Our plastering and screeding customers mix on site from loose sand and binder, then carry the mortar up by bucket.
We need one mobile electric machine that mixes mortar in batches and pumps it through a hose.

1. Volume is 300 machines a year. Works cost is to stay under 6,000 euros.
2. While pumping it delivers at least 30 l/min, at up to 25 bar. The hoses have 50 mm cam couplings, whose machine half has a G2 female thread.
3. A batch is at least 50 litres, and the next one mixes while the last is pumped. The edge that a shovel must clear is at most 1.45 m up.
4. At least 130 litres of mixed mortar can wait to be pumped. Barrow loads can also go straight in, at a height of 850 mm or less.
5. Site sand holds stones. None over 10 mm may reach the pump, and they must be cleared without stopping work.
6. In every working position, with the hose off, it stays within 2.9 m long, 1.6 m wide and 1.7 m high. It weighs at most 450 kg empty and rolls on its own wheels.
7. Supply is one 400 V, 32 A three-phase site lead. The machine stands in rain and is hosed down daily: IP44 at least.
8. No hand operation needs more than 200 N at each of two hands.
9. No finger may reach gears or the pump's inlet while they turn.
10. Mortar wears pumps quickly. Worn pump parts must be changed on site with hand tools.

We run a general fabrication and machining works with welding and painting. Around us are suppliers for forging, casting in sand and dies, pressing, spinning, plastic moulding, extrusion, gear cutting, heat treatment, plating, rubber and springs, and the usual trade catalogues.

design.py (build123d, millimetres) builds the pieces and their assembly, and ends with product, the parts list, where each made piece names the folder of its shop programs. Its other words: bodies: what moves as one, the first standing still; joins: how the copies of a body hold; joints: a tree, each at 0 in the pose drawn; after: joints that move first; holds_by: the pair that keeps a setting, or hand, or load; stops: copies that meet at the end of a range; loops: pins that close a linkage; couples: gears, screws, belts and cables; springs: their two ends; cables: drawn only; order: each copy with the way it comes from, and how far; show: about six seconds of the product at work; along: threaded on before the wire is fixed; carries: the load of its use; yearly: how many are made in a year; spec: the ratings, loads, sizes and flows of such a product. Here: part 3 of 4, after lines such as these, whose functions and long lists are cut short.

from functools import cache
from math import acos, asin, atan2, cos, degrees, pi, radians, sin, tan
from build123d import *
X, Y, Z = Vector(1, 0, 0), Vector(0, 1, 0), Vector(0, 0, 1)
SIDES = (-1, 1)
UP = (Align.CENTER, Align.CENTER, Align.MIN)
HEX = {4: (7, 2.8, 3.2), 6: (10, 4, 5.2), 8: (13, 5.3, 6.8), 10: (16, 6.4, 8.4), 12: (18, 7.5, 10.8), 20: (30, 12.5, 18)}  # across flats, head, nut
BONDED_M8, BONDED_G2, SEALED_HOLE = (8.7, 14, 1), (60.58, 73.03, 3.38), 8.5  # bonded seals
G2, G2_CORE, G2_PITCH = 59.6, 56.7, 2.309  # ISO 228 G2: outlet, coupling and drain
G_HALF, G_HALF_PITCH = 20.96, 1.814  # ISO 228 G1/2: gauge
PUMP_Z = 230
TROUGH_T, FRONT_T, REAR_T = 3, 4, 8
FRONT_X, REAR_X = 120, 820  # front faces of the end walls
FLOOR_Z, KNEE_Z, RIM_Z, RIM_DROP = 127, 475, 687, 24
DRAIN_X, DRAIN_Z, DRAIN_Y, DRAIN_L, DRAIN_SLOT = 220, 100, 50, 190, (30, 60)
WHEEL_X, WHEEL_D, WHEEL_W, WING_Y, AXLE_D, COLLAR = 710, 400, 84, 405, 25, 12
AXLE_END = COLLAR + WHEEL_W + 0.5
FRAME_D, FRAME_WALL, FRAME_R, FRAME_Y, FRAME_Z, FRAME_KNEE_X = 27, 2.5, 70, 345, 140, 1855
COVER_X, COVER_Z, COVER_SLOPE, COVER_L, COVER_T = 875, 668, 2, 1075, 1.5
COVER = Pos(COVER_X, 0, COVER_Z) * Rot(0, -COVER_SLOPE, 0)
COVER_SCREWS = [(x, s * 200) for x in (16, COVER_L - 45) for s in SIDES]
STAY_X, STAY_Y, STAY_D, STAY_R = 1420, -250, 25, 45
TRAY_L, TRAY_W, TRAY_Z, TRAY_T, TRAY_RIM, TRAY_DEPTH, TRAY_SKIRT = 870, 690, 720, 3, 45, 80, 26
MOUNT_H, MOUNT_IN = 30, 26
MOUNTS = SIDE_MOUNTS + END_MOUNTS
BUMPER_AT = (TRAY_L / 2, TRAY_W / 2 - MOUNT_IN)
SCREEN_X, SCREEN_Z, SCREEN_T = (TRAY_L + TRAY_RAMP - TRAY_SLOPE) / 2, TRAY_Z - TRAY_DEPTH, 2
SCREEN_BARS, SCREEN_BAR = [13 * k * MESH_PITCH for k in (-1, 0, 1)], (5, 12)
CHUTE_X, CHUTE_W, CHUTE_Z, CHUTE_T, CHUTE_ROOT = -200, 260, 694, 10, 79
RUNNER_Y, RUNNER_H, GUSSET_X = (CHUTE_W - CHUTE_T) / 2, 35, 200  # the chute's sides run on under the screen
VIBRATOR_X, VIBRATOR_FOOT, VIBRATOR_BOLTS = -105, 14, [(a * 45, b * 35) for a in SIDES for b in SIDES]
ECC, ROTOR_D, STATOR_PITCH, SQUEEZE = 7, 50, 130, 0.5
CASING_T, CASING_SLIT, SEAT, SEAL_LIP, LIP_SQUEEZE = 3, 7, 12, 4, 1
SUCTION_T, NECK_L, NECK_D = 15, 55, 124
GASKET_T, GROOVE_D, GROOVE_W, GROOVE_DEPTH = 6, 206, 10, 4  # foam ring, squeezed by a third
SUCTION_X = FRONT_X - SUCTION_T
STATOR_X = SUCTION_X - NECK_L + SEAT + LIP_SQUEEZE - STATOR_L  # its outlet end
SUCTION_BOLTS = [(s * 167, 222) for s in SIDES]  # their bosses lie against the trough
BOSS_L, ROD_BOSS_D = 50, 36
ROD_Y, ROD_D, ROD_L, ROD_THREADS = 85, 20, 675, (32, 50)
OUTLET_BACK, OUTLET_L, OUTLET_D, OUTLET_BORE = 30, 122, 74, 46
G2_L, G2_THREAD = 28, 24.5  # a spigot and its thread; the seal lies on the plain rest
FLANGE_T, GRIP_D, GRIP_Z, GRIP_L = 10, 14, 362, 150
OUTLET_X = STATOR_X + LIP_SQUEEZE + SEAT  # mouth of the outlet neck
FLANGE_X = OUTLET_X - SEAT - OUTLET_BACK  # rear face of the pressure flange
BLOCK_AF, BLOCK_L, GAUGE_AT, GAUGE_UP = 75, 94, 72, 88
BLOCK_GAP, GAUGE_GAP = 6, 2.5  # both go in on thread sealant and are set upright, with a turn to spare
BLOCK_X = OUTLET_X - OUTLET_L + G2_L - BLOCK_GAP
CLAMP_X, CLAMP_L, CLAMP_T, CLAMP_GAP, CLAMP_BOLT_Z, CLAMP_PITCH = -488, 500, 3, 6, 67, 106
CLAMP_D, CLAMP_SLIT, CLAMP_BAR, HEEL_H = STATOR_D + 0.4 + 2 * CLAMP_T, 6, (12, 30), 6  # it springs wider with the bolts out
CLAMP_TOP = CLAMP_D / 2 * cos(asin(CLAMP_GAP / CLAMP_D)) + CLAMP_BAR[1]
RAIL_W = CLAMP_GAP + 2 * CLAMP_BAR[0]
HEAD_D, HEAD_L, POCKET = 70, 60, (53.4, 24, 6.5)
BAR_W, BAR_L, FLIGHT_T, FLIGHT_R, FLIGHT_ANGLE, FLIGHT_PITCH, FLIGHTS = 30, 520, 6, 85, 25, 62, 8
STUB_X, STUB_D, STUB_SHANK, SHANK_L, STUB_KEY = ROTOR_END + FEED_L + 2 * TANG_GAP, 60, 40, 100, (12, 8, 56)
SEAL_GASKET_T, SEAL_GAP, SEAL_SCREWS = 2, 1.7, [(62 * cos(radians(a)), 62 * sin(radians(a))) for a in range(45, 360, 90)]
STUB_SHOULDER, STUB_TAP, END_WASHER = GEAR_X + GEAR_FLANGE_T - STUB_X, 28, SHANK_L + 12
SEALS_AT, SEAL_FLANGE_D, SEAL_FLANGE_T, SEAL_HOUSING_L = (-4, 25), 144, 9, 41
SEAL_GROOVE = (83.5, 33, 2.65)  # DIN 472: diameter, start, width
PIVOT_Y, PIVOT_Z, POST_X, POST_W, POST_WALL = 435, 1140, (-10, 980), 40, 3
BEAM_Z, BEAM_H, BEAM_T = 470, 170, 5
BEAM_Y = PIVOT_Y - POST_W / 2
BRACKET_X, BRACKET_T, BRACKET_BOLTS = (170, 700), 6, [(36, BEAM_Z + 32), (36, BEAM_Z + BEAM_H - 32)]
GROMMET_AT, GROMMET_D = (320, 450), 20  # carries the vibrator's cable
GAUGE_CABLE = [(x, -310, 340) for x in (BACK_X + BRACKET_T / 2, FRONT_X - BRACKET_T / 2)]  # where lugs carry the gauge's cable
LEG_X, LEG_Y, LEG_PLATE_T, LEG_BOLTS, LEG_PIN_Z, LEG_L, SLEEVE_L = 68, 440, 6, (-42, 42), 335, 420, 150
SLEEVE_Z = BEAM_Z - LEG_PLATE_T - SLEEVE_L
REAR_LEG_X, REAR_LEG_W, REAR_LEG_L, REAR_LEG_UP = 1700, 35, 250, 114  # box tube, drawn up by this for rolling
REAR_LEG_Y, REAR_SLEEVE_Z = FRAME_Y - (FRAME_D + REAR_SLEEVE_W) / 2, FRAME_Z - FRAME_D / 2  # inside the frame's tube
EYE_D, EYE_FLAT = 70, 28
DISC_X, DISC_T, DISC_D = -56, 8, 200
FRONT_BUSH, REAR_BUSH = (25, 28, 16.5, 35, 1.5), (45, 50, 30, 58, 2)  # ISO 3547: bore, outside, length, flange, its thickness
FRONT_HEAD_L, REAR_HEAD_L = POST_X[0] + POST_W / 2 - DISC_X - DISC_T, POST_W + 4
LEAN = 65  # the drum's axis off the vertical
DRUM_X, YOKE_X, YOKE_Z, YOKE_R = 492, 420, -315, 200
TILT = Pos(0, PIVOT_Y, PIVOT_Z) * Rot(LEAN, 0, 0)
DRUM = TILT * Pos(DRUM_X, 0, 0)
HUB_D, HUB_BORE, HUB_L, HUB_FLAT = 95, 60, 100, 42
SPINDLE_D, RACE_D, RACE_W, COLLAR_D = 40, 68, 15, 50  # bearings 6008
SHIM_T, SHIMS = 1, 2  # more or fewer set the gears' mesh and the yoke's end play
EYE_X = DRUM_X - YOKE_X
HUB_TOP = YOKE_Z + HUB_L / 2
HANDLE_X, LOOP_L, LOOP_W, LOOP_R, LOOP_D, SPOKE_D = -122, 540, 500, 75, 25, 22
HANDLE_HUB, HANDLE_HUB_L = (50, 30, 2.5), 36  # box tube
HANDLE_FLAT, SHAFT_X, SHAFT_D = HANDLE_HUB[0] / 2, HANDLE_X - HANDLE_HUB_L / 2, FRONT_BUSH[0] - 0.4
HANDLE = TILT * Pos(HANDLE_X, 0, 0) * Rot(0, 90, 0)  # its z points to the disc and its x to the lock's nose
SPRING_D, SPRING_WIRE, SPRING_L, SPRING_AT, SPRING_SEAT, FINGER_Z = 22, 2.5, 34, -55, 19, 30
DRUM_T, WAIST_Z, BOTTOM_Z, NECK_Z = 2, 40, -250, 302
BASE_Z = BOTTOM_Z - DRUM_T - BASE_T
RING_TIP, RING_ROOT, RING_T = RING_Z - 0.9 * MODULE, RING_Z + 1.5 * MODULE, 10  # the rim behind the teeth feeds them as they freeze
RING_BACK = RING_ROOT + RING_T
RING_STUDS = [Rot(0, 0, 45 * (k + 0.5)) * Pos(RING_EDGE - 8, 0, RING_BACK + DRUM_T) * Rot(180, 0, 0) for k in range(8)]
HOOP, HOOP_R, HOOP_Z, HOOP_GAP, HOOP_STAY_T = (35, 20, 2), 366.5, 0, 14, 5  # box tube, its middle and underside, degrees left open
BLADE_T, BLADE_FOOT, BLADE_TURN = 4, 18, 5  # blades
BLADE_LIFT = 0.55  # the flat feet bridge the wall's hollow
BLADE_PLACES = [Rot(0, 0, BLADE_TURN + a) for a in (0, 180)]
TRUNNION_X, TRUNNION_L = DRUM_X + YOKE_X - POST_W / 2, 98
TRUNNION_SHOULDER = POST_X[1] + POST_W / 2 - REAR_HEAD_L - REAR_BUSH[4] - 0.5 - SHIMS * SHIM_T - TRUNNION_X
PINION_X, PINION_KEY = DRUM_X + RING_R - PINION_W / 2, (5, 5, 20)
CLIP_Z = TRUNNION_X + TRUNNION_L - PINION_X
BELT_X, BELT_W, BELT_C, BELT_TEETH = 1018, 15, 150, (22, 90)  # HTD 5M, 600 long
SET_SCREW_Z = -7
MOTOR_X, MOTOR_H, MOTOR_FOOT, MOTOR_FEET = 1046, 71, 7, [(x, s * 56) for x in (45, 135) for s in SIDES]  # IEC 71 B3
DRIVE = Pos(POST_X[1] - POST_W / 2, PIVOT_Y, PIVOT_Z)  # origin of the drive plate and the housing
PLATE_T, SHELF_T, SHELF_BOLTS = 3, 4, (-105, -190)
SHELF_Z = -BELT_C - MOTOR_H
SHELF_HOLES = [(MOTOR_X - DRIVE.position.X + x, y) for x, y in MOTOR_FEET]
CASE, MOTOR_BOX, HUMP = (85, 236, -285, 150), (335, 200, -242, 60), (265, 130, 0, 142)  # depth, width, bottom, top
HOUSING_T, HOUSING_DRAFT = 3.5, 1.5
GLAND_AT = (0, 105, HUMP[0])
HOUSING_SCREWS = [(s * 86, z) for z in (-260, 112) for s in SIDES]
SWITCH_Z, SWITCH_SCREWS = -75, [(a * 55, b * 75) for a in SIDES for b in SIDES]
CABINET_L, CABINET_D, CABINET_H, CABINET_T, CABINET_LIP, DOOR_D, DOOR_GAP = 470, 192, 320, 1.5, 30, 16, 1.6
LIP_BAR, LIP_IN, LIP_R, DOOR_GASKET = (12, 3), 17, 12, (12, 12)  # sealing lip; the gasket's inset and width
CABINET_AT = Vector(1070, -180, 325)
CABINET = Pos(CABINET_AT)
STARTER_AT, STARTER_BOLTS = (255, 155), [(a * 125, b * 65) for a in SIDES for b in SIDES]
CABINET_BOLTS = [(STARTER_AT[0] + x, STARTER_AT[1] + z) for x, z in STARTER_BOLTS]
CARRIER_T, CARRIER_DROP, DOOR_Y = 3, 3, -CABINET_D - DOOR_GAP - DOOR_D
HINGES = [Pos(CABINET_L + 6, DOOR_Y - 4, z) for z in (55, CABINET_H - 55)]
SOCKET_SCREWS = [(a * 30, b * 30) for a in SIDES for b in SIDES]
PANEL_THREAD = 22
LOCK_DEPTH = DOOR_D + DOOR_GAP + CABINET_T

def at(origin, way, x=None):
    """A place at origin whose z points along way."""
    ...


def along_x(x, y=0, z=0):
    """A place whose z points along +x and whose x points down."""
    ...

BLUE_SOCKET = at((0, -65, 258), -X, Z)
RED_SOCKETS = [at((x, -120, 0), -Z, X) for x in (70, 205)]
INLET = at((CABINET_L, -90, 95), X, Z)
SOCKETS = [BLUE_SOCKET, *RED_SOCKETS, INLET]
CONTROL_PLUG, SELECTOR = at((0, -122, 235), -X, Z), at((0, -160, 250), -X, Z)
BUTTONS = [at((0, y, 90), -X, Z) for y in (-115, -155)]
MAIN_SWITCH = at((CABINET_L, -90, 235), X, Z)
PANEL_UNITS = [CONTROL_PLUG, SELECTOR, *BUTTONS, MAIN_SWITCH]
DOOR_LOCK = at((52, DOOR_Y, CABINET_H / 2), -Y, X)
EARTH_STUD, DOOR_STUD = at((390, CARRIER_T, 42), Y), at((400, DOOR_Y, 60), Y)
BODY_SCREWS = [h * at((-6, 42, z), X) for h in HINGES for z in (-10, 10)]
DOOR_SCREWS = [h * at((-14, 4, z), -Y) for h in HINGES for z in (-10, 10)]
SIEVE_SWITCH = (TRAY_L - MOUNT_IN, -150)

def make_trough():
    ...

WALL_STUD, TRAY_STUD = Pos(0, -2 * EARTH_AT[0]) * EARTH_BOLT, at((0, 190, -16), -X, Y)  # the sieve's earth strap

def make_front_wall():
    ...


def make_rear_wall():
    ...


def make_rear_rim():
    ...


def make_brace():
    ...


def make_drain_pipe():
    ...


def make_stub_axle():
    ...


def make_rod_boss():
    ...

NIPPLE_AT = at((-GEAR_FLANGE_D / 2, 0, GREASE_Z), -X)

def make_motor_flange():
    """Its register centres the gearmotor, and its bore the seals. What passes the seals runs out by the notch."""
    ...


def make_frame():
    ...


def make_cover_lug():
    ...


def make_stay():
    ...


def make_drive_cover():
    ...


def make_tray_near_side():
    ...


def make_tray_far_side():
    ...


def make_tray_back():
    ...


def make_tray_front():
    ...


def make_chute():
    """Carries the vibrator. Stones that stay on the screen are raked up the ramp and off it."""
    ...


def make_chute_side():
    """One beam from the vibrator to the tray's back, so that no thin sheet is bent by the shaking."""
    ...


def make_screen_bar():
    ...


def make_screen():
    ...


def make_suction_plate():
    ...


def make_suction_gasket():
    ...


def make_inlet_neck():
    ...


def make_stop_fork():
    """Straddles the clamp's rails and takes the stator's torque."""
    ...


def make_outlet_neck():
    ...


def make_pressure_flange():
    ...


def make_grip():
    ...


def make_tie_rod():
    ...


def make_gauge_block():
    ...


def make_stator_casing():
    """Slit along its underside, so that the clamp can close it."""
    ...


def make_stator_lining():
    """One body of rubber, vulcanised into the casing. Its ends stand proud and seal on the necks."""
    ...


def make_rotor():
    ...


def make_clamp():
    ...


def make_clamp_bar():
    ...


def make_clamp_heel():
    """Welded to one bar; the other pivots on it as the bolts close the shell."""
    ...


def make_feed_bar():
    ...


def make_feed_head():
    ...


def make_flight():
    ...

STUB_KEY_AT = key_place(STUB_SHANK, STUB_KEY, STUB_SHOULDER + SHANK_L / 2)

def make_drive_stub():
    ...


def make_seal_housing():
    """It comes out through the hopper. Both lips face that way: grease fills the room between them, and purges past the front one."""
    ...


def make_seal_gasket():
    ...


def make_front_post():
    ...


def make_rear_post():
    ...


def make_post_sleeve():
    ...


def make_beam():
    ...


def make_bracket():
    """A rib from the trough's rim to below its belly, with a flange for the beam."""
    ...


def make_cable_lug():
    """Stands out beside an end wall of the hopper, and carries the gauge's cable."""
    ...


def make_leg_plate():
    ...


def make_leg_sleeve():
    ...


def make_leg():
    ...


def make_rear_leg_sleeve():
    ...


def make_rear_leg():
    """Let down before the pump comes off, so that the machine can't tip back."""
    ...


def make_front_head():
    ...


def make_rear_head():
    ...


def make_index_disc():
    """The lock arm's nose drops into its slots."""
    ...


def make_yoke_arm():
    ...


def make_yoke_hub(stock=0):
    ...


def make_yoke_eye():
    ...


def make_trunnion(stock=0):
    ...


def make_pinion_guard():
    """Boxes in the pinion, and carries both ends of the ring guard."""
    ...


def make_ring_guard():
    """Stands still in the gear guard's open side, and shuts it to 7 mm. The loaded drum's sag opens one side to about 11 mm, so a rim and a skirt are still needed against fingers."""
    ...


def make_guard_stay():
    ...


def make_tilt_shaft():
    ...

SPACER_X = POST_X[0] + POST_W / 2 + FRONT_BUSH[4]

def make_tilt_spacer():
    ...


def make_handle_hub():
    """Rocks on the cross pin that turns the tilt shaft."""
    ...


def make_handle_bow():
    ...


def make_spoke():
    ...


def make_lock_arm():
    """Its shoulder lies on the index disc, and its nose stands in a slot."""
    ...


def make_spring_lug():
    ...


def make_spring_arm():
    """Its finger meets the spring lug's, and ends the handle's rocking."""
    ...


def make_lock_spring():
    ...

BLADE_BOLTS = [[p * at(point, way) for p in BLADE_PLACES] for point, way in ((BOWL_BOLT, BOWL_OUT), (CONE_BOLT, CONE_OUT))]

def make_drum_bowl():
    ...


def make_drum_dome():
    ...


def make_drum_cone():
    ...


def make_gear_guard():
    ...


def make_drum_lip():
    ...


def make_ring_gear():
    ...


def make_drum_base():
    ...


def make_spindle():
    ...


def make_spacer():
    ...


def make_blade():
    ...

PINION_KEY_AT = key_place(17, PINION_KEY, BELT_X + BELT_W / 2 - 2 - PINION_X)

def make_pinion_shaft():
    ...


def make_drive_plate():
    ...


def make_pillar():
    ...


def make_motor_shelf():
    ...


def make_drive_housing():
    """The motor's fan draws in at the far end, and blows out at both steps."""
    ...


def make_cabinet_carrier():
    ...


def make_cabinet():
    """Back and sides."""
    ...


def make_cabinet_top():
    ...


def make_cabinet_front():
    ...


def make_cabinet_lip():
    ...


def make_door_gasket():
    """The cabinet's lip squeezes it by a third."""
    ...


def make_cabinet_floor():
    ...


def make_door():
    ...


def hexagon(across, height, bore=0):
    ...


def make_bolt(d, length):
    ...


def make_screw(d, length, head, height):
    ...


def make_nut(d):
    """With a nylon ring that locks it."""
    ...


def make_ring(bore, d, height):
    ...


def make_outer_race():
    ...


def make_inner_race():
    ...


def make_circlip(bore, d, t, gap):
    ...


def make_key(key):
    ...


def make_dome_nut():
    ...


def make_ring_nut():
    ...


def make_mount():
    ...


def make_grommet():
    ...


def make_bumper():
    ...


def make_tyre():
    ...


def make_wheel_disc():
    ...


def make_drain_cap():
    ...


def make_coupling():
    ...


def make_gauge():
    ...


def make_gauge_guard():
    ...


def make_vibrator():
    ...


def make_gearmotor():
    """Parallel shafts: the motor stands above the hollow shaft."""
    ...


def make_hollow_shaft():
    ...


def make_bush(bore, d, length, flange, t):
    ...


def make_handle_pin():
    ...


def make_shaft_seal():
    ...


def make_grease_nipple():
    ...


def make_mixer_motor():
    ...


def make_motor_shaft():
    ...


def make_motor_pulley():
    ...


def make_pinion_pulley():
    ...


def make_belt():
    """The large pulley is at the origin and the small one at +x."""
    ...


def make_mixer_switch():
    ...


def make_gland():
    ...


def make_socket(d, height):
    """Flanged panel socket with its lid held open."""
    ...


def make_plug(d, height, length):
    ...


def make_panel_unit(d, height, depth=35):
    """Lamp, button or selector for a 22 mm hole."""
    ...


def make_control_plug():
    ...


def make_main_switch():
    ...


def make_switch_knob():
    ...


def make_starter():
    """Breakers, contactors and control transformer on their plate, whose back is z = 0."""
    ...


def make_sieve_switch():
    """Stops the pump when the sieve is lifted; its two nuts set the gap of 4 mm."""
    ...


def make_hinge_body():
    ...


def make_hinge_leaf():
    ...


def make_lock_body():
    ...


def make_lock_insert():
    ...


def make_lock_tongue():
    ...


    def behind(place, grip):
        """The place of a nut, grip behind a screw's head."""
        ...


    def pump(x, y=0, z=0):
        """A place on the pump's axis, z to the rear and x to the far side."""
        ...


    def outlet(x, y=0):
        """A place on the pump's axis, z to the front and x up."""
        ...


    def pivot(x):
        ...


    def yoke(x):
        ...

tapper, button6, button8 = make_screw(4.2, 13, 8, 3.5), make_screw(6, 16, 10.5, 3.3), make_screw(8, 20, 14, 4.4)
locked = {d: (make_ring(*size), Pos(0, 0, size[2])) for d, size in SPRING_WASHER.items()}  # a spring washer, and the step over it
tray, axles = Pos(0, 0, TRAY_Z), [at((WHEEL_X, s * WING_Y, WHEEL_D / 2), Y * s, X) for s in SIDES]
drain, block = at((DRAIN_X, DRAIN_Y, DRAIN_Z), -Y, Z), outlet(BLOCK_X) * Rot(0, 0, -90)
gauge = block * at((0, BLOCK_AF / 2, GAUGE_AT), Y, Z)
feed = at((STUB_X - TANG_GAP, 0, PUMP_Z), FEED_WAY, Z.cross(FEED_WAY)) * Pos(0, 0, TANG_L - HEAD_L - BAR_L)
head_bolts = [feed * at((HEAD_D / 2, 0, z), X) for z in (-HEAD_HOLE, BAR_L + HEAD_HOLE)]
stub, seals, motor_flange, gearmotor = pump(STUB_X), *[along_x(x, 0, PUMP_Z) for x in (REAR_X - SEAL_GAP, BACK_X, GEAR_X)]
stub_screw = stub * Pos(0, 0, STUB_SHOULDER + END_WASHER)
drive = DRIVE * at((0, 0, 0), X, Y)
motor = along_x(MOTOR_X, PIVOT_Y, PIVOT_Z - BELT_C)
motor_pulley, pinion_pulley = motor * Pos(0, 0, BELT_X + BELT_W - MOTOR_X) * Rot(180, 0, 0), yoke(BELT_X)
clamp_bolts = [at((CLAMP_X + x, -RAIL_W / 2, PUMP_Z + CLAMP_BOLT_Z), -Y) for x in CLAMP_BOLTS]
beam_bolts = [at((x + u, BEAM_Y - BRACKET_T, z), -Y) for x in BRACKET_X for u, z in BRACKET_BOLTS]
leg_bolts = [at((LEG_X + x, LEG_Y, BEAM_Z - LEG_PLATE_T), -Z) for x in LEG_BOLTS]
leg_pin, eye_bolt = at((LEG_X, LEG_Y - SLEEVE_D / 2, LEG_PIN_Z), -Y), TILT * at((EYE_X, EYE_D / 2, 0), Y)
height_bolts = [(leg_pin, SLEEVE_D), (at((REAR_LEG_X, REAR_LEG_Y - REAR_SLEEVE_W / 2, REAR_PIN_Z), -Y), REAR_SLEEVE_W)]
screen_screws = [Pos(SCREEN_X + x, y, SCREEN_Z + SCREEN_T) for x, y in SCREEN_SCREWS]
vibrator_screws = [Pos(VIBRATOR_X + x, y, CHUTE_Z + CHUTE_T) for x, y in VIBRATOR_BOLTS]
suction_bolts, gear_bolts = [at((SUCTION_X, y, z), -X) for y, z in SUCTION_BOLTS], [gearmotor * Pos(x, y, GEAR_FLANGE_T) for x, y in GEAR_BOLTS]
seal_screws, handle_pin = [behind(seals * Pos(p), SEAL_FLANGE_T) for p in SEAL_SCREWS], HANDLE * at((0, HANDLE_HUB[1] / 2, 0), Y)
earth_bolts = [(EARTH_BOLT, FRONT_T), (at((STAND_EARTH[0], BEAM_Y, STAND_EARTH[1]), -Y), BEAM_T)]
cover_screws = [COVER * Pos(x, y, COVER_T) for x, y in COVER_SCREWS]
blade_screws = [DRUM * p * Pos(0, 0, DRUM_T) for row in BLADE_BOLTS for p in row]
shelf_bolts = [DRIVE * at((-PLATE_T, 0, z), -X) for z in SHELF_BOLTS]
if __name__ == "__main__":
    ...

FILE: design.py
    motor_bolts = [DRIVE * at((x, y, SHELF_Z - SHELF_T), -Z) for x, y in SHELF_HOLES]
    cabinet_bolts = [CABINET * at((x, CARRIER_T, z), Y) for x, z in CABINET_BOLTS]
    starter = CABINET * at((STARTER_AT[0], -CABINET_T, STARTER_AT[1]), -Y, X)
    hub_low, mixer_switch = YOKE_Z - HUB_L / 2, drive * Pos(0, SWITCH_Z, MOTOR_BOX[0])

    rod_boss, bracket, leg_plate, flight, feed_head = make_rod_boss(), make_bracket(), make_leg_plate(), make_flight(), make_feed_head()
    earth_studs = [(CABINET * EARTH_STUD, CARRIER_T + CABINET_T), (WALL_STUD, FRONT_T), (tray * TRAY_STUD, TRAY_T)]
    earth_nuts = [*(behind(p, t) for p, t in earth_studs), CABINET * DOOR_STUD * Pos(0, 0, CABINET_T)]
    switch_screws = [mixer_switch * Pos(*p, 4) for p in SWITCH_SCREWS]
    mount, ring_nut, pillar, tyre, wheel_disc, blade = make_mount(), make_ring_nut(), make_pillar(), make_tyre(), make_wheel_disc(), make_blade()

    assembly = Compound(children=[
        Pos() * make_trough(),  # Trough-1
        Pos() * make_front_wall(),  # Front wall-1
        Pos() * make_rear_wall(),  # Rear wall-1
        Pos() * make_rear_rim(),  # Rear rim-1
        Pos() * make_brace(),  # Brace-1
        drain * make_drain_pipe(),  # Drain pipe-1
        drain * Pos(0, 0, DRAIN_L - 20) * make_drain_cap(),  # Drain cap-1
        *[p * make_bolt(10, 20) for p, _ in earth_bolts],  # Earth bolt
        *[behind(p, t) * make_nut(10) for p, t in earth_bolts],  # Earth nut
        *[p * make_stub_axle() for p in axles],  # Stub axle
        *[p * Pos(0, 0, COLLAR + WHEEL_W / 2) * wheel_disc for p in axles],  # Wheel disc
        *[p * Pos(0, 0, COLLAR + WHEEL_W / 2) * tyre for p in axles],  # Tyre
        *[p * Pos(0, 0, AXLE_END) * make_ring(17, 30, 3) for p in axles],  # Axle washer
        *[p * Pos(0, 0, AXLE_END + 3) * locked[16][0] for p in axles],  # Axle lock washer
        *[p * Pos(0, 0, AXLE_END + 3) * locked[16][1] * make_dome_nut() for p in axles],  # Axle nut
        *[along_x(FRONT_X + FRONT_T, y, z) * rod_boss for y, z in SUCTION_BOLTS],  # Rod boss
        *[pump(SUCTION_X - BOSS_L, s * ROD_Y) * rod_boss for s in SIDES],  # Rod boss
        motor_flange * make_motor_flange(),  # Motor flange-1
        Pos() * make_frame(),  # Frame-1
        Pos(STAY_X, -FRAME_Y, FRAME_Z) * make_stay(),  # Stay-1
        COVER * make_drive_cover(),  # Drive cover-1
        *[COVER * Pos(p) * make_cover_lug() for p in COVER_SCREWS[2:]],  # Cover lug

        *[along_x(*p) * make_cable_lug() for p in GAUGE_CABLE],  # Cable lug
        Pos(REAR_LEG_X, REAR_LEG_Y, REAR_SLEEVE_Z) * make_rear_leg_sleeve(),  # Rear leg sleeve-1
        Pos(REAR_LEG_X, REAR_LEG_Y, REAR_LEG_UP + LEG_PLATE_T) * make_rear_leg(),  # Rear leg-1
        *[p * button6 for p in cover_screws],  # Cover screw
        *[behind(p, COVER_T + TROUGH_T) * make_nut(6) for p in cover_screws],  # Cover nut

        tray * make_tray_near_side(),  # Tray near side-1
        tray * make_tray_far_side(),  # Tray far side-1
        tray * make_tray_back(),  # Tray back-1
        tray * make_tray_front(),  # Tray front-1
        Pos(0, 0, CHUTE_Z) * make_chute(),  # Chute-1
        *[Pos(0, s * RUNNER_Y, CHUTE_Z) * make_chute_side() for s in SIDES],  # Chute side
        *[at((SCREEN_X + x, 0, SCREEN_Z - SCREEN_BAR[1] / 2), Y, X) * make_screen_bar() for x in SCREEN_BARS],  # Screen bar
        Pos(SCREEN_X, 0, SCREEN_Z) * make_screen(),  # Screen-1
        *[p * button6 for p in screen_screws],  # Screen screw
        *[behind(p, SCREEN_T + TRAY_T) * make_nut(6) for p in screen_screws],  # Screen nut
        Pos(VIBRATOR_X, 0, CHUTE_Z) * make_vibrator(),  # Vibrator-1
        *[p * make_screw(8, 40, 14, 4.4) for p in vibrator_screws],  # Vibrator screw
        *[behind(p, CHUTE_T + VIBRATOR_FOOT) * make_nut(8) for p in vibrator_screws],  # Vibrator nut
        *[Pos(x, y, RIM_Z) * mount for x, y in MOUNTS],  # Rubber mount
        *[behind(Pos(x, y, RIM_Z), FRONT_T if x == MOUNT_IN else TROUGH_T) * make_nut(8) for x, y in MOUNTS],  # Mount nut
        *[Pos(x, y, TRAY_Z) * locked[8][0] for x, y in MOUNTS],  # Ring lock washer
        *[Pos(x, y, TRAY_Z) * locked[8][1] * Rot(0, 0, 90 * (abs(y) < 300)) * ring_nut for x, y in MOUNTS],  # Ring nut
        Pos(*BUMPER_AT, TRAY_Z) * make_bumper(),  # Bumper-1
        behind(Pos(*BUMPER_AT, TRAY_Z), TRAY_T) * make_nut(8),  # Bumper nut-1
        Pos(*SIEVE_SWITCH, RIM_Z) * make_sieve_switch(),  # Sieve switch-1
        *[Pos(*SIEVE_SWITCH, z) * hexagon(18, 6, 12) for z in (RIM_Z, RIM_Z - TROUGH_T - 6)],  # Sieve switch nut

        pump(SUCTION_X) * make_suction_plate(),  # Suction plate-1
        pump(FRONT_X - (GROOVE_DEPTH + GASKET_T) / 2) * make_suction_gasket(),  # Suction gasket-1

        *[p * locked[20][0] for p in suction_bolts],  # Suction lock washer
        *[p * locked[20][1] * make_bolt(20, 50) for p in suction_bolts],  # Suction bolt
        pump(SUCTION_X - NECK_L) * make_inlet_neck(),  # Inlet neck-1
        Pos(SUCTION_X, 0, PUMP_Z + NECK_D / 2) * make_stop_fork(),  # Stop fork-1
        pump(STATOR_X) * Rot(0, 0, CASING_SLIT / 2 - 90) * make_stator_casing(),  # Stator casing-1
        pump(STATOR_X) * make_stator_lining(),  # Stator lining-1
        pump(STATOR_X, ECC) * make_rotor(),  # Rotor-1
        pump(CLAMP_X) * Rot(0, 0, CLAMP_SLIT / 2 + 90) * make_clamp(),  # Clamp-1
        *[pump(CLAMP_X, s * (RAIL_W - CLAMP_BAR[0]) / 2) * make_clamp_bar() for s in SIDES],  # Clamp bar
        pump(CLAMP_X, 0, CLAMP_TOP - HEEL_H / 2) * make_clamp_heel(),  # Clamp heel-1
        *[p * make_bolt(10, 50) for p in clamp_bolts],  # Clamp bolt
        *[behind(p, RAIL_W) * make_nut(10) for p in clamp_bolts],  # Clamp nut
        outlet(OUTLET_X) * make_outlet_neck(),  # Outlet neck-1
        Pos(FLANGE_X, 0, PUMP_Z) * make_pressure_flange(),  # Pressure flange-1
        at((FLANGE_X - FLANGE_T / 2, 0, GRIP_Z), Y) * make_grip(),  # Grip-1
        *[outlet(SUCTION_X - BOSS_L + 28, s * ROD_Y) * make_tie_rod() for s in SIDES],  # Tie rod
        *[outlet(FLANGE_X - FLANGE_T, s * ROD_Y) * make_nut(20) for s in SIDES],  # Rod nut
        block * make_gauge_block(),  # Gauge block-1
        outlet(BLOCK_X - BLOCK_L) * make_ring(*BONDED_G2),  # Pipe seal-1
        gauge * make_gauge(),  # Gauge-1
        gauge * make_gauge_guard(),  # Gauge guard-1
        outlet(BLOCK_X - BLOCK_L - BONDED_G2[2]) * make_coupling(),  # Hose coupling-1
        feed * make_feed_bar(),  # Feed bar-1
        *[feed * p * feed_head for p in (Rot(180, 0, 0), Pos(0, 0, BAR_L))],  # Feed head
        *[feed * Pos(0, 0, BAR_L / 2 + (k - (FLIGHTS - 1) / 2) * FLIGHT_PITCH) * Rot(0, 0, 90 * k) * Rot(FLIGHT_ANGLE, 0, 0) * flight for k in range(FLIGHTS)],  # Flight
        *[p * make_bolt(10, 85) for p in head_bolts],  # Rotor bolt
        *[behind(p, HEAD_D) * make_nut(10) for p in head_bolts],  # Rotor nut
        stub * make_drive_stub(),  # Drive stub-1
        stub * STUB_KEY_AT * make_key(STUB_KEY),  # Stub key-1
        stub_screw * locked[12][0],  # Stub lock washer-1
        stub_screw * locked[12][1] * make_bolt(12, 35),  # Stub screw-1
        seals * make_seal_housing(),  # Seal housing-1
        seals * Pos(0, 0, (SEAL_GAP - SEAL_GASKET_T) / 2) * make_seal_gasket(),  # Seal gasket-1
        *[seals * Pos(0, 0, z + 8) * Rot(180, 0, 0) * make_shaft_seal() for z in SEALS_AT],  # Shaft seal
        seals * Pos(0, 0, SEAL_GROOVE[1] + 0.05) * make_circlip(70, SEAL_GROOVE[0], 2.5, 14),  # Seal circlip-1
        *[p * make_ring(*BONDED_M8) for p in seal_screws + blade_screws],  # Screw seal
        *[p * Pos(0, 0, BONDED_M8[2]) * make_bolt(8, 35) for p in seal_screws],  # Seal screw
        motor_flange * NIPPLE_AT * make_grease_nipple(),  # Grease nipple-1
        gearmotor * make_gearmotor(),  # Gearmotor-1
        stub * Pos(0, 0, STUB_SHOULDER) * make_hollow_shaft(),  # Gearmotor shaft-1
        *[p * locked[12][0] for p in gear_bolts],  # Gearmotor lock washer
        *[p * locked[12][1] * make_bolt(12, 35) for p in gear_bolts],  # Gearmotor bolt

        Pos(0, BEAM_Y, BEAM_Z) * make_beam(),  # Beam-1
        *[Pos(x, 0, 0) * bracket for x in BRACKET_X],  # Bracket
        *[along_x(x, *GROMMET_AT) * make_grommet() for x in BRACKET_X],  # Grommet
        *[along_x(*p) * make_grommet() for p in GAUGE_CABLE],  # Grommet
        *[p * make_bolt(12, 30) for p in beam_bolts],  # Beam bolt
        *[behind(p, BRACKET_T + BEAM_T) * make_nut(12) for p in beam_bolts],  # Beam nut
        Pos(POST_X[0], PIVOT_Y, BEAM_Z) * make_front_post(),  # Front post-1
        Pos(POST_X[1], PIVOT_Y, BEAM_Z) * make_rear_post(),  # Rear post-1
        pivot(DISC_X + DISC_T) * make_front_head(),  # Front head-1
        pivot(POST_X[1] + POST_W / 2 - REAR_HEAD_L) * make_rear_head(),  # Rear head-1
        behind(pivot(SPACER_X), 0) * make_bush(*FRONT_BUSH),  # Front bush-1
        pivot(POST_X[1] + POST_W / 2 - REAR_HEAD_L - REAR_BUSH[4]) * make_bush(*REAR_BUSH),  # Rear bush-1
        at((DISC_X, PIVOT_Y, PIVOT_Z), X, Y) * make_index_disc(),  # Index disc-1
        *[Pos(*p) * leg_plate for p in ((LEG_X, LEG_Y, BEAM_Z - LEG_PLATE_T), (LEG_X, LEG_Y, 0), (REAR_LEG_X, REAR_LEG_Y, REAR_LEG_UP))],  # Leg plate
        Pos(LEG_X, LEG_Y, SLEEVE_Z) * make_leg_sleeve(),  # Leg sleeve-1
        Pos(LEG_X, LEG_Y, LEG_PLATE_T) * make_leg(),  # Leg-1
        *[p * make_bolt(8, 25) for p in leg_bolts],  # Leg bolt
        *[behind(p, LEG_PLATE_T + BEAM_T) * make_nut(8) for p in leg_bolts],  # Leg nut
        *[p * make_bolt(10, 60) for p, _ in height_bolts],  # Height bolt
        *[behind(p, grip) * make_nut(10) for p, grip in height_bolts],  # Height nut

        *[DRUM * Rot(0, 0, a) * make_yoke_arm() for a in (0, 180)],  # Yoke arm
        DRUM * Pos(0, 0, hub_low) * make_yoke_hub(),  # Yoke hub-1
        yoke(EYE_X - POST_W / 2) * make_yoke_eye(),  # Yoke eye-1
        yoke(TRUNNION_X) * make_trunnion(),  # Trunnion-1
        *[yoke(TRUNNION_X + TRUNNION_SHOULDER + k * SHIM_T) * make_ring(45, 55, SHIM_T) for k in range(SHIMS)],  # Trunnion shim
        DRUM * make_pinion_guard(),  # Pinion guard-1
        DRUM * Pos(0, 0, HOOP_Z + HOOP[1] / 2) * Rot(0, 0, HOOP_GAP / 2) * make_ring_guard(),  # Ring guard-1
        DRUM * Rot(0, 0, 180) * make_guard_stay(),  # Guard stay-1
        yoke(SHAFT_X) * make_tilt_shaft(),  # Tilt shaft-1
        eye_bolt * make_bolt(10, 85),  # Eye bolt-1
        behind(eye_bolt, EYE_D) * make_nut(10),  # Eye nut-1
        yoke(SPACER_X + 0.5) * make_tilt_spacer(),  # Tilt spacer-1
        HANDLE * make_spring_arm(),  # Spring arm-1
        HANDLE * make_handle_hub(),  # Handle hub-1
        *[TILT * Pos(HANDLE_X, 0, 0) * Rot(a, 0, 0) * make_handle_bow() for a in (0, 180)],  # Handle bow
        *[TILT * Rot(a, 0, 0) * Pos(HANDLE_X, 0, HANDLE_FLAT) * make_spoke() for a in (0, 180)],  # Spoke
        HANDLE * make_lock_arm(),  # Lock arm-1
        HANDLE * make_spring_lug(),  # Spring lug-1
        HANDLE * Pos(SPRING_AT, 0, SPRING_SEAT) * make_lock_spring(),  # Lock spring-1
        handle_pin * make_handle_pin(),  # Handle pin-1
        behind(handle_pin, HANDLE_HUB[1]) * make_nut(8),  # Handle nut-1

        DRUM * make_drum_bowl(),  # Drum bowl-1
        DRUM * make_drum_dome(),  # Drum dome-1
        DRUM * make_drum_cone(),  # Drum cone-1
        DRUM * make_gear_guard(),  # Gear guard-1
        DRUM * make_drum_lip(),  # Drum lip-1
        DRUM * make_ring_gear(),  # Ring gear-1
        *[DRUM * p * Cylinder(3, 20, align=UP) for p in RING_STUDS],  # Gear stud
        *[DRUM * p * Pos(0, 0, DRUM_T + RING_BACK - RING_ROOT) * make_nut(6) for p in RING_STUDS],  # Gear nut
        DRUM * Pos(0, 0, BASE_Z) * make_drum_base(),  # Drum base-1
        DRUM * make_spindle(),  # Spindle-1
        *[DRUM * Pos(0, 0, HUB_TOP + k * SHIM_T) * make_ring(SPINDLE_D, COLLAR_D, SHIM_T) for k in range(SHIMS)],  # Spindle shim
        *[DRUM * p * blade for p in BLADE_PLACES],  # Blade
        *[p * Pos(0, 0, BONDED_M8[2]) * button8 for p in blade_screws],  # Blade screw
        *[behind(p, DRUM_T + BLADE_T + BLADE_LIFT) * make_nut(8) for p in blade_screws],  # Blade nut
        *[DRUM * Pos(0, 0, z) * make_outer_race() for z in (HUB_TOP - RACE_W, hub_low)],  # Drum bearing outer

        *[DRUM * Pos(0, 0, z) * make_inner_race() for z in (HUB_TOP - RACE_W, hub_low)],  # Drum bearing inner
        DRUM * Pos(0, 0, hub_low + RACE_W) * make_spacer(),  # Spacer-1
        DRUM * Pos(0, 0, hub_low - 6) * make_ring(21, 50, 6),  # Spindle washer-1
        behind(DRUM, 6 - hub_low) * make_nut(20),  # Spindle nut-1

        yoke(PINION_X) * make_pinion_shaft(),  # Pinion shaft-1
        *[yoke(TRUNNION_X + z) * make_ring(22.9, 35, 10) for z in (0, TRUNNION_L - 10)],  # Pinion bearing outer
        *[yoke(TRUNNION_X + z) * make_ring(17, 22.8, 10) for z in (0, TRUNNION_L - 10)],  # Pinion bearing inner
        yoke(PINION_X + CLIP_Z + 0.05) * make_circlip(16.2, 20.8, 1, 2),  # Circlip-1
        yoke(PINION_X) * PINION_KEY_AT * make_key(PINION_KEY),  # Pinion key-1
        pinion_pulley * make_pinion_pulley(),  # Pinion pulley-1
        motor_pulley * make_motor_pulley(),  # Motor pulley-1
        *[p * at((0, d / 2 + 8, SET_SCREW_Z), Y) * make_screw(5, 8, 4, 0.01) for p, d in ((pinion_pulley, 17), (motor_pulley, 14))],  # Set screw
        pivot(BELT_X) * make_belt(),  # Belt-1
        motor * make_mixer_motor(),  # Mixer motor-1
        motor * make_motor_shaft(),  # Mixer motor shaft-1
        DRIVE * make_motor_shelf(),  # Motor shelf-1
        *[p * make_bolt(6, 20) for p in motor_bolts],  # Motor bolt
        *[behind(p, SHELF_T + MOTOR_FOOT) * make_nut(6) for p in motor_bolts],  # Motor nut
        drive * make_drive_plate(),  # Drive plate-1
        *[drive * Pos(p) * pillar for p in HOUSING_SCREWS],  # Pillar
        *[behind(p, PLATE_T) * make_post_sleeve() for p in shelf_bolts],  # Post sleeve
        *[p * make_bolt(8, 60) for p in shelf_bolts],  # Shelf bolt
        *[behind(p, PLATE_T + POST_W + SHELF_T) * make_nut(8) for p in shelf_bolts],  # Shelf nut
        drive * make_drive_housing(),  # Drive housing-1
        *[drive * Pos(*p, CASE[0]) * make_ring(6.4, 18, 1.6) for p in HOUSING_SCREWS],  # Housing washer
        *[drive * Pos(*p, CASE[0] + 1.6) * button6 for p in HOUSING_SCREWS],  # Housing screw
        drive * Pos(GLAND_AT) * make_gland(),  # Cable gland-1
        behind(drive * Pos(GLAND_AT), HOUSING_T) * hexagon(22, 4, 16),  # Gland nut-1
        mixer_switch * make_mixer_switch(),  # Mixer switch-1
        *[p * make_screw(4, 16, 8, 3.1) for p in switch_screws],  # Switch screw
        *[behind(p, 4 + HOUSING_T) * make_nut(4) for p in switch_screws],  # Switch nut

        CABINET * make_cabinet_carrier(),  # Cabinet carrier-1
        CABINET * make_cabinet(),  # Cabinet-1
        CABINET * make_cabinet_floor(),  # Cabinet floor-1
        CABINET * Pos(0, 0, CABINET_H - CABINET_T) * make_cabinet_top(),  # Cabinet top-1
        CABINET * make_cabinet_front(),  # Cabinet front-1
        *[CABINET * at((CABINET_L / 2, -CABINET_D - LIP_BAR[0] / 2, CABINET_H / 2), Y, X * s) * make_cabinet_lip() for s in SIDES],  # Cabinet lip
        starter * make_starter(),  # Motor starter-1
        *[p * make_bolt(8, 20) for p in cabinet_bolts],  # Cabinet bolt

        *[behind(p, CARRIER_T + CABINET_T + 2) * make_nut(8) for p in cabinet_bolts],  # Cabinet nut
        *[p * make_bolt(6, 16) for p, _ in earth_studs],  # Earth stud
        CABINET * DOOR_STUD * Cylinder(3, 16, align=UP),  # Door stud-1
        *[p * make_ring(6.4, 11, 0.7) for p in earth_nuts],  # Earth washer
        *[p * Pos(0, 0, 0.7) * make_nut(6) for p in earth_nuts],  # Earth stud nut
        CABINET * BLUE_SOCKET * make_socket(56, 38),  # Blue socket-1
        CABINET * BLUE_SOCKET * make_plug(56, 38, 115),  # Mixer plug-1
        *[CABINET * p * make_socket(68, 76) for p in RED_SOCKETS],  # Red socket
        *[CABINET * p * make_plug(68, 76, 140) for p in RED_SOCKETS],  # Motor plug
        CABINET * INLET * make_socket(68, 60),  # Mains inlet-1
        *[CABINET * s * Pos(*p, 4) * tapper for s in SOCKETS for p in SOCKET_SCREWS],  # Socket screw
        CABINET * CONTROL_PLUG * make_control_plug(),  # Control plug-1
        CABINET * SELECTOR * make_panel_unit(40, 20),  # Direction switch-1
        CABINET * BUTTONS[0] * make_panel_unit(29, 14),  # Start button-1
        CABINET * BUTTONS[1] * make_panel_unit(29, 14),  # Stop button-1
        CABINET * MAIN_SWITCH * make_main_switch(),  # Main switch-1
        CABINET * MAIN_SWITCH * make_switch_knob(),  # Main switch knob-1
        *[behind(CABINET * p, CABINET_T) * hexagon(27, 4, PANEL_THREAD) for p in (*PANEL_UNITS, DOOR_LOCK)],  # Panel nut
        CABINET * make_door(),  # Door-1
        CABINET * make_door_gasket(),  # Door gasket-1
        *[CABINET * p * make_hinge_body() for p in HINGES],  # Hinge body
        *[CABINET * p * make_hinge_leaf() for p in HINGES],  # Hinge leaf
        *[CABINET * p * Pos(0, 0, 3) * make_screw(4.2, 9.5, 8, 3.5) for p in BODY_SCREWS + DOOR_SCREWS],  # Hinge screw
        CABINET * DOOR_LOCK * make_lock_body(),  # Lock body-1
        CABINET * DOOR_LOCK * make_lock_insert(),  # Lock insert-1
        CABINET * DOOR_LOCK * make_lock_tongue(),  # Lock tongue-1
        behind(CABINET * DOOR_LOCK, LOCK_DEPTH + 3) * make_bolt(6, 10),  # Tongue bolt-1
    ])


ORANGE, ZINC, BLACK, GREY = "#ea5a14 paint", "zinc steel", "black plastic", "#b4b6b2 paint"
S235, S355, DC01 = "mild steel S235", "structural steel S355", "steel DC01"
STATOR = "mortar pump stator 102 x 585, clampable, seamless NR lining vulcanised into its steel casing"
GEARMOTOR = "parallel-shaft gearmotor 400 V 7.5 kW 200 rpm, hollow shaft 40 with end washer, FF215"
GAUGE = "diaphragm pressure gauge 100, 0 to 60 bar, G1/2, with adjustable break contact 24 V and cable plug, IP54, rubber guard"


def made(material, finish, *names, **more):
    return {n: {"folder": n.lower().replace(" ", "_"), "material": material, "finish": finish, **more} for n in names}


def bought(what, *names, **more):
    return {n: {"bought": what, **more} for n in names}


def thread(male, d, pitch, start, end, x=0, y=0):
    return {"male": male, "d": d, "pitch": pitch, "from": [x, y, start], "to": [x, y, end]}


def panel(depth):
    return [thread(True, PANEL_THREAD, 1.5, 0, -depth)]


def cross_thread(d, pitch, bore, outside, z):
    return {"male": False, "d": d, "pitch": pitch, "from": [0, bore / 2, z], "to": [0, outside / 2, z]}


def n(name, *numbers):
    """Copies of a piece: n("Bolt", 4) is the first four, n("Bolt", 3, 4) the third to the fourth."""
    return [f"{name}-{k}" for k in range(numbers[0] if len(numbers) > 1 else 1, (numbers or [1])[-1] + 1)]


def joined(how, first, *others):
    return [[first if first[-1].isdigit() else first + "-1", o if o[-1].isdigit() else o + "-1", how] for o in others]


def put(copies, way=None, travel=60, **more):
    copies = [copies if copies[-1].isdigit() or copies[0] == "@" else copies + "-1"] if isinstance(copies, str) else copies
    return {"put": copies, **({"from": way, "travel": travel} if way else {}), **more}


def group(name, *steps):
    return {"group": name, "steps": list(steps)}


def earth(k, way, clear):
    return [put(f"Earth stud-{k}", way, 20), *[put(f"{name}-{k}", path=[-way * 16, clear * 100]) for name in ("Earth washer", "Earth stud nut")]]


def cable(d, colour, *stations, start="frame"):
    through = [["frame" if k else start, Vector(point), Vector(way).normalized()] for k, (point, way) in enumerate(stations)]
    return {"d": d, "finish": colour + " rubber", "through": through}


def leaving(place, z):
    """Where a cable leaves a unit of the cabinet: outward at its front, inward at its back."""
    place = CABINET * place
    return (place * Pos(0, 0, z)).position, place.z_axis.direction * (1 if z > 0 else -1)


def entering(place, z):
    point, way = leaving(place, z)
    return point, -way


def terminal(side, z):
    """On the starter's left or right flank."""
    return CABINET_AT + (STARTER_AT[0] + side * 100.5, -70, STARTER_AT[1] + z), -X * side


AXIS = Vector(0, -sin(radians(LEAN)), cos(radians(LEAN)))  # of the drum
ACROSS = AXIS.cross(X)
ON_COVER = COVER.z_axis.direction
PIVOT = Vector(0, PIVOT_Y, PIVOT_Z)
BLADE_WAYS = [(DRUM * p).x_axis.direction for p in BLADE_PLACES]
BLADE_SCREW_WAYS = [(DRUM * p).z_axis.direction for row in BLADE_BOLTS for p in row]
FLIGHT_WAYS = [Y, Z, -Y, -Z]
SWITCH_AT, GLAND = DRIVE.position + (MOTOR_BOX[0] + 20, 0, SWITCH_Z), DRIVE.position + (GLAND_AT[2], 0, GLAND_AT[1])

product = {
    "name": "Mortar screw pump with tilting drum mixer",
    "yearly": 300,
    "pieces": {
        **made(S235, ORANGE, "Trough", "Front wall", "Rear rim", "Brace", "Drain pipe", "Cover lug", "Cable lug", "Rear leg sleeve", "Stay", "Cabinet carrier",
               "Tray near side", "Tray far side", "Tray back", "Tray front", "Chute", "Chute side", "Screen bar", "Suction plate", "Inlet neck", "Stop fork",
               "Clamp", "Clamp heel", "Grip", "Feed bar", "Seal housing", "Front post", "Rear post", "Front head", "Rear head", "Index disc",
               "Yoke arm", "Yoke hub", "Yoke eye", "Trunnion", "Handle bow", "Drum base", "Motor shelf",
               "Ring guard", "Guard stay", "Spring arm", "Spring lug"),
        **made(S355, ORANGE, "Rear wall", "Frame", "Stub axle", "Motor flange", "Pressure flange", "Clamp bar", "Flight", "Beam", "Bracket",
               "Pinion guard", "Handle hub", "Spoke", "Lock arm", "Tilt shaft", "Spindle"),
        **made("wear steel 450 HB", ORANGE, "Feed head"),
        **made("cast iron", "black paint", "Ring gear"),
        **made(S355, ORANGE, "Rod boss", threads=[thread(False, ROD_D, 2.5, 0, BOSS_L)]),
        **made(S355, ORANGE, "Outlet neck", threads=[thread(True, G2, G2_PITCH, OUTLET_L - G2_THREAD, OUTLET_L)]),
        **made(S355, "#6e625c paint", "Blade"),
        **made(DC01, "#3c302c paint", "Drum dome"),
        **made(DC01, ORANGE, "Drum bowl", "Drum cone", inside="#3c302c paint"),
        **made(DC01, ORANGE, "Drum lip", "Gear guard"),
        **made(DC01, "#d8dadd paint", "Drive cover"),
        **made(DC01, GREY, "Cabinet", "Cabinet top", "Cabinet floor", "Cabinet front", "Door"),
        **made(S235, GREY, "Cabinet lip"),
        **made(S235, "black paint", "Drive plate", "Pillar"),
        **made(S235, ZINC, "Leg plate", "Leg sleeve", "Leg", "Rear leg", "Spacer", "Post sleeve", "Tilt spacer"),
        **made(S235, ZINC, "Gauge block", threads=[thread(False, G2, G2_PITCH, 0, G2_L), thread(True, G2, G2_PITCH, BLOCK_L + G2_L - G2_THREAD, BLOCK_L + G2_L),
                                                   cross_thread(G_HALF, G_HALF_PITCH, OUTLET_BORE, BLOCK_AF, GAUGE_AT)]),
        **made("steel C45", ZINC, "Tie rod", threads=[thread(True, ROD_D, 2.5, 0, ROD_THREADS[0]), thread(True, ROD_D, 2.5, ROD_L - ROD_THREADS[1], ROD_L)]),
        **made("alloy steel 42CrMo4", "chrome", "Rotor", "Drive stub"),
        **made("alloy steel 42CrMo4", "blackened steel", "Pinion shaft"),
        **made("rubber EPDM", "black rubber", "Seal gasket"),
        **made("foam", "black rubber", "Suction gasket", "Door gasket"),  # closed-cell EPDM
        **made("HDPE", "#2a2b2e plastic", "Drive housing"),
        **made("stainless steel 304", "stainless steel", "Lock spring"),
        **bought("ISO4017 M6x10", "Tongue bolt"), **bought("ISO4017 M6x16", "Earth stud"), **bought("ISO4017 M6x20", "Motor bolt"),
        **bought("ISO4017 M8x20", "Cabinet bolt"), **bought("ISO4017 M8x25", "Leg bolt"), **bought("ISO4017 M8x60", "Shelf bolt"),
        **bought("ISO4017 M10x20", "Earth bolt"), **bought("ISO4017 M10x50 10.9, zinc flake", "Clamp bolt"),
        **bought("ISO4017 M10x60", "Height bolt"), **bought("ISO4017 M10x85", "Rotor bolt", "Eye bolt"), **bought("STUD M6x16", "Door stud"), **bought("STUD M6x20", "Gear stud"),
        **bought("ISO4017 M12x30", "Beam bolt"), **bought("ISO4017 M12x35", "Gearmotor bolt", "Stub screw"), **bought("ISO4017 M20x50", "Suction bolt"),
        **bought("ISO7380 M6x16", "Cover screw", "Screen screw", "Housing screw", finish=ZINC), **bought("ISO7380 M8x40", "Vibrator screw", finish=ZINC),
        **bought("ISO7380 M8x20", "Blade screw", finish=ZINC), **bought("ISO4017 M8x35", "Seal screw"), **bought("ISO4026 M5x8", "Set screw"),
        **bought("ISO7045 M4x16", "Switch screw"), **bought("TAPPING 4.2x13", "Socket screw"), **bought("TAPPING 4.2x9.5", "Hinge screw"),
        # Nuts have nylon rings or spring washers; tie rods, set, seal and housing screws and the tongue bolt go in with thread locker
        **bought("ISO10511 M4", "Switch nut"), **bought("ISO7040 M6", "Cover nut", "Screen nut", "Motor nut", "Earth stud nut", "Gear nut"),
        **bought("ISO7040 M8", "Vibrator nut", "Mount nut", "Bumper nut", "Leg nut", "Blade nut", "Shelf nut", "Cabinet nut", "Handle nut"),
        **bought("ISO7040 M10", "Earth nut", "Height nut", "Eye nut", "Rotor nut"), **bought("ISO7040 M12", "Beam nut"),
        **bought("nylon-insert lock nut ISO 7040 M10, class 10", "Clamp nut", material="steel", finish=ZINC, threads=[thread(False, 10, 1.5, 0, HEX[10][2])]),
        **bought("ISO7040 M20", "Rod nut", "Spindle nut"), **bought("ISO4035 M12x1", "Sieve switch nut"), **bought("DIN1587 M16", "Axle nut"),
        **bought("ISO7089 M16", "Axle washer"), **bought("thick washer DIN 6340 M20, 21 x 50 x 6", "Spindle washer", material="steel", finish=ZINC),
        **{f"{name} lock washer": {"bought": f"spring washer DIN 127 M{d}", "material": "spring steel", "finish": ZINC}
           for name, d in (("Ring", 8), ("Stub", 12), ("Gearmotor", 12), ("Axle", 16), ("Suction", 20))},
        **bought("shim ring 40 x 50 x 1, steel, DIN 988", "Spindle shim", material="steel", finish="steel"),
        **bought("shim ring 45 x 55 x 1, steel, DIN 988", "Trunnion shim", material="steel", finish="steel"),
        **bought("bonded seal M8, nitrile", "Screw seal", material="steel", finish=ZINC),
        **bought("bonded seal G 2, nitrile", "Pipe seal", material="steel", finish=ZINC),
        **bought("EPDM cable grommet 20 x 11 for 6 mm plate", "Grommet", material="rubber", finish="black rubber"),
        **bought("bore circlip DIN 472 80 x 2.5", "Seal circlip", material="spring steel", finish="blackened steel", flexible=True),
        **bought("wide washer M6, 18 x 1.6", "Housing washer", material="steel", finish=ZINC),
        **bought("toothed lock washer DIN 6798 A 6.4", "Earth washer", material="spring steel", finish=ZINC),
        **bought("BEARING 6003", "Pinion bearing outer", "Pinion bearing inner"),
        **bought("ball bearing 6008-2RS, 40 x 68 x 15", "Drum bearing outer", "Drum bearing inner", material="steel", finish="steel"),
        **bought("shaft circlip DIN 471 17 x 1", "Circlip", material="spring steel", finish="blackened steel", flexible=True),
        **bought("parallel key DIN6885 A 12 x 8 x 56", "Stub key", material="steel", finish="steel"),
        **bought("clevis pin with head and threaded end DIN 1445, 10 x 30 x 44, M8", "Handle pin", material="steel", finish=ZINC, threads=[thread(True, 8, 1.25, -30, -44)]),
        **bought("dry-running flanged bush 25 x 28 x 16.5", "Front bush", material="PA6", finish=BLACK),
        **bought("dry-running flanged bush 45 x 50 x 30", "Rear bush", material="PA6", finish=BLACK),
        **bought("parallel key DIN6885 A 5 x 5 x 20", "Pinion key", material="steel", finish="steel"),
        **bought("ring nut DIN 582 M8", "Ring nut", material="steel", finish=ZINC, threads=[thread(False, 8, 1.25, 0, 9)]),
        **bought("lock nut M22x1.5", "Panel nut", material="steel", finish=ZINC, threads=[thread(False, PANEL_THREAD, 1.5, 0, 4)]),
        **bought("grease nipple M10x1, DIN 71412 A", "Grease nipple", material="steel", finish=ZINC, threads=[thread(True, 10, 1, 0, -5.5)]),
        **bought("rotary shaft seal 60 x 80 x 8, type A, nbr", "Shaft seal", material="rubber", finish="black rubber", grams=39),
        **bought("rubber buffer mount 30 x 30 M8, two studs, 40 Shore A", "Rubber mount", material="rubber", finish="black rubber", grams=57,
                 threads=[thread(True, 8, 1.25, 0, -20), thread(True, 8, 1.25, MOUNT_H, MOUNT_H + 20)]),
        **bought("rubber bump stop 40 x 26, stud M8", "Bumper", material="rubber", finish="black rubber", grams=55, threads=[thread(True, 8, 1.25, 0, -16)]),
        **bought("nylon cable gland M16 for a 9 mm cable", "Cable gland", material="PA6", finish=BLACK, threads=[thread(True, 16, 1.5, 0, -8)]),
        **bought("lock nut M16x1.5, nylon", "Gland nut", material="PA6", finish=BLACK, threads=[thread(False, 16, 1.5, 0, 4)]),
        **bought("solid rubber wheel 400 x 84 on a steel disc, bore 25, 500 kg", "Wheel disc", material="steel", finish=ZINC, grams=4000),
        **bought("solid rubber wheel 400 x 84 on a steel disc, bore 25, 500 kg", "Tyre", material="rubber", finish="black rubber", grams=4200),
        **bought("pipe cap G2 with gasket", "Drain cap", material="steel", finish=ZINC, threads=[thread(False, G2, G2_PITCH, 0, 20)]),
        **bought("mortar hose cam coupling 50, G2 female, 50 bar", "Hose coupling", material="steel", finish=ZINC, threads=[thread(False, G2, G2_PITCH, 0, G2_L)]),
        **bought(GAUGE, "Gauge", material="stainless steel", finish="#c4bfc2 paint", grams=1100,
                 threads=[thread(True, G_HALF, G_HALF_PITCH, GAUGE_GAP, -12)]),
        **bought(GAUGE, "Gauge guard", material="rubber", finish="black rubber", grams=200),
        **bought(STATOR, "Stator casing", material="steel", finish="#d9b21c paint"),
        **bought(STATOR, "Stator lining", material="rubber NR", finish="black rubber"),
        **bought("woven wire screen panel 548 x 486, mesh 8, wire 3, galvanised, with pierced edging", "Screen", material="steel", finish=ZINC, grams=2900),
        **bought("vibrator motor 400 V 170 W, 2 kN", "Vibrator", material="aluminium", finish=ORANGE, grams=5500),
        **bought(GEARMOTOR, "Gearmotor", material="cast iron", finish=ORANGE, grams=72000),
        **bought(GEARMOTOR, "Gearmotor shaft", material="steel", finish="steel"),
        **bought("IEC foot motor 71 B3, 230 V 550 W 1400 rpm, IP55, with capacitor", "Mixer motor", material="aluminium", finish="grey paint", grams=7500),
        **bought("IEC foot motor 71 B3, 230 V 550 W 1400 rpm, IP55, with capacitor", "Mixer motor shaft", material="steel", finish="steel"),
        **bought("timing pulley HTD 5M, 22 teeth, bore 14, keyway", "Motor pulley", material="steel", finish="steel",
                 threads=[cross_thread(5, 0.8, 14, 30, SET_SCREW_Z)]),
        **bought("timing pulley HTD 5M, 90 teeth, bore 17, keyway", "Pinion pulley", material="aluminium", finish="aluminium",
                 threads=[cross_thread(5, 0.8, 17, 36, SET_SCREW_Z)]),
        **bought("timing belt HTD 5M, 15 wide, 600 long", "Belt", material="rubber", finish="black rubber", flexible=True),
        **bought("no-volt release switch 230 V 10 A with thermal cut-out, IP54", "Mixer switch", material="PA6", finish=BLACK, grams=350),
        **bought("reversing motor starter 400 V 7.5 kW with circuit breakers, fuses, 30 mA RCD and 24 V control", "Motor starter",
                 material="PA6", finish="light grey plastic", grams=4500),
        **bought("panel socket 230 V 16 A, IP44", "Blue socket", material="PA6", finish="#27558f plastic", grams=110),
        **bought("mains plug 230 V 16 A, IP44", "Mixer plug", material="PA6", finish=BLACK, grams=90),
        **bought("CEE panel socket 400 V 16 A, IP44", "Red socket", material="PA6", finish="#c4202a plastic", grams=180),
        **bought("CEE plug 400 V 16 A, IP44", "Motor plug", material="PA6", finish="#d0d0d0 plastic", grams=160),
        **bought("CEE mains inlet 400 V 32 A, IP44", "Mains inlet", material="PA6", finish="#c4202a plastic", grams=220),

        **bought("angled control connector 24 V, 22 mm, for two cables", "Control plug", material="PA6", finish="#b8b8c0 plastic", threads=panel(35)),
        **bought("selector switch 22 mm, forward and reverse", "Direction switch", material="PA6", finish="#8c8c88 plastic", threads=panel(35)),
        **bought("industrial push button 22 mm, 1 NO", "Start button", material="PA6", finish="#c8ccd4 plastic", threads=panel(35)),
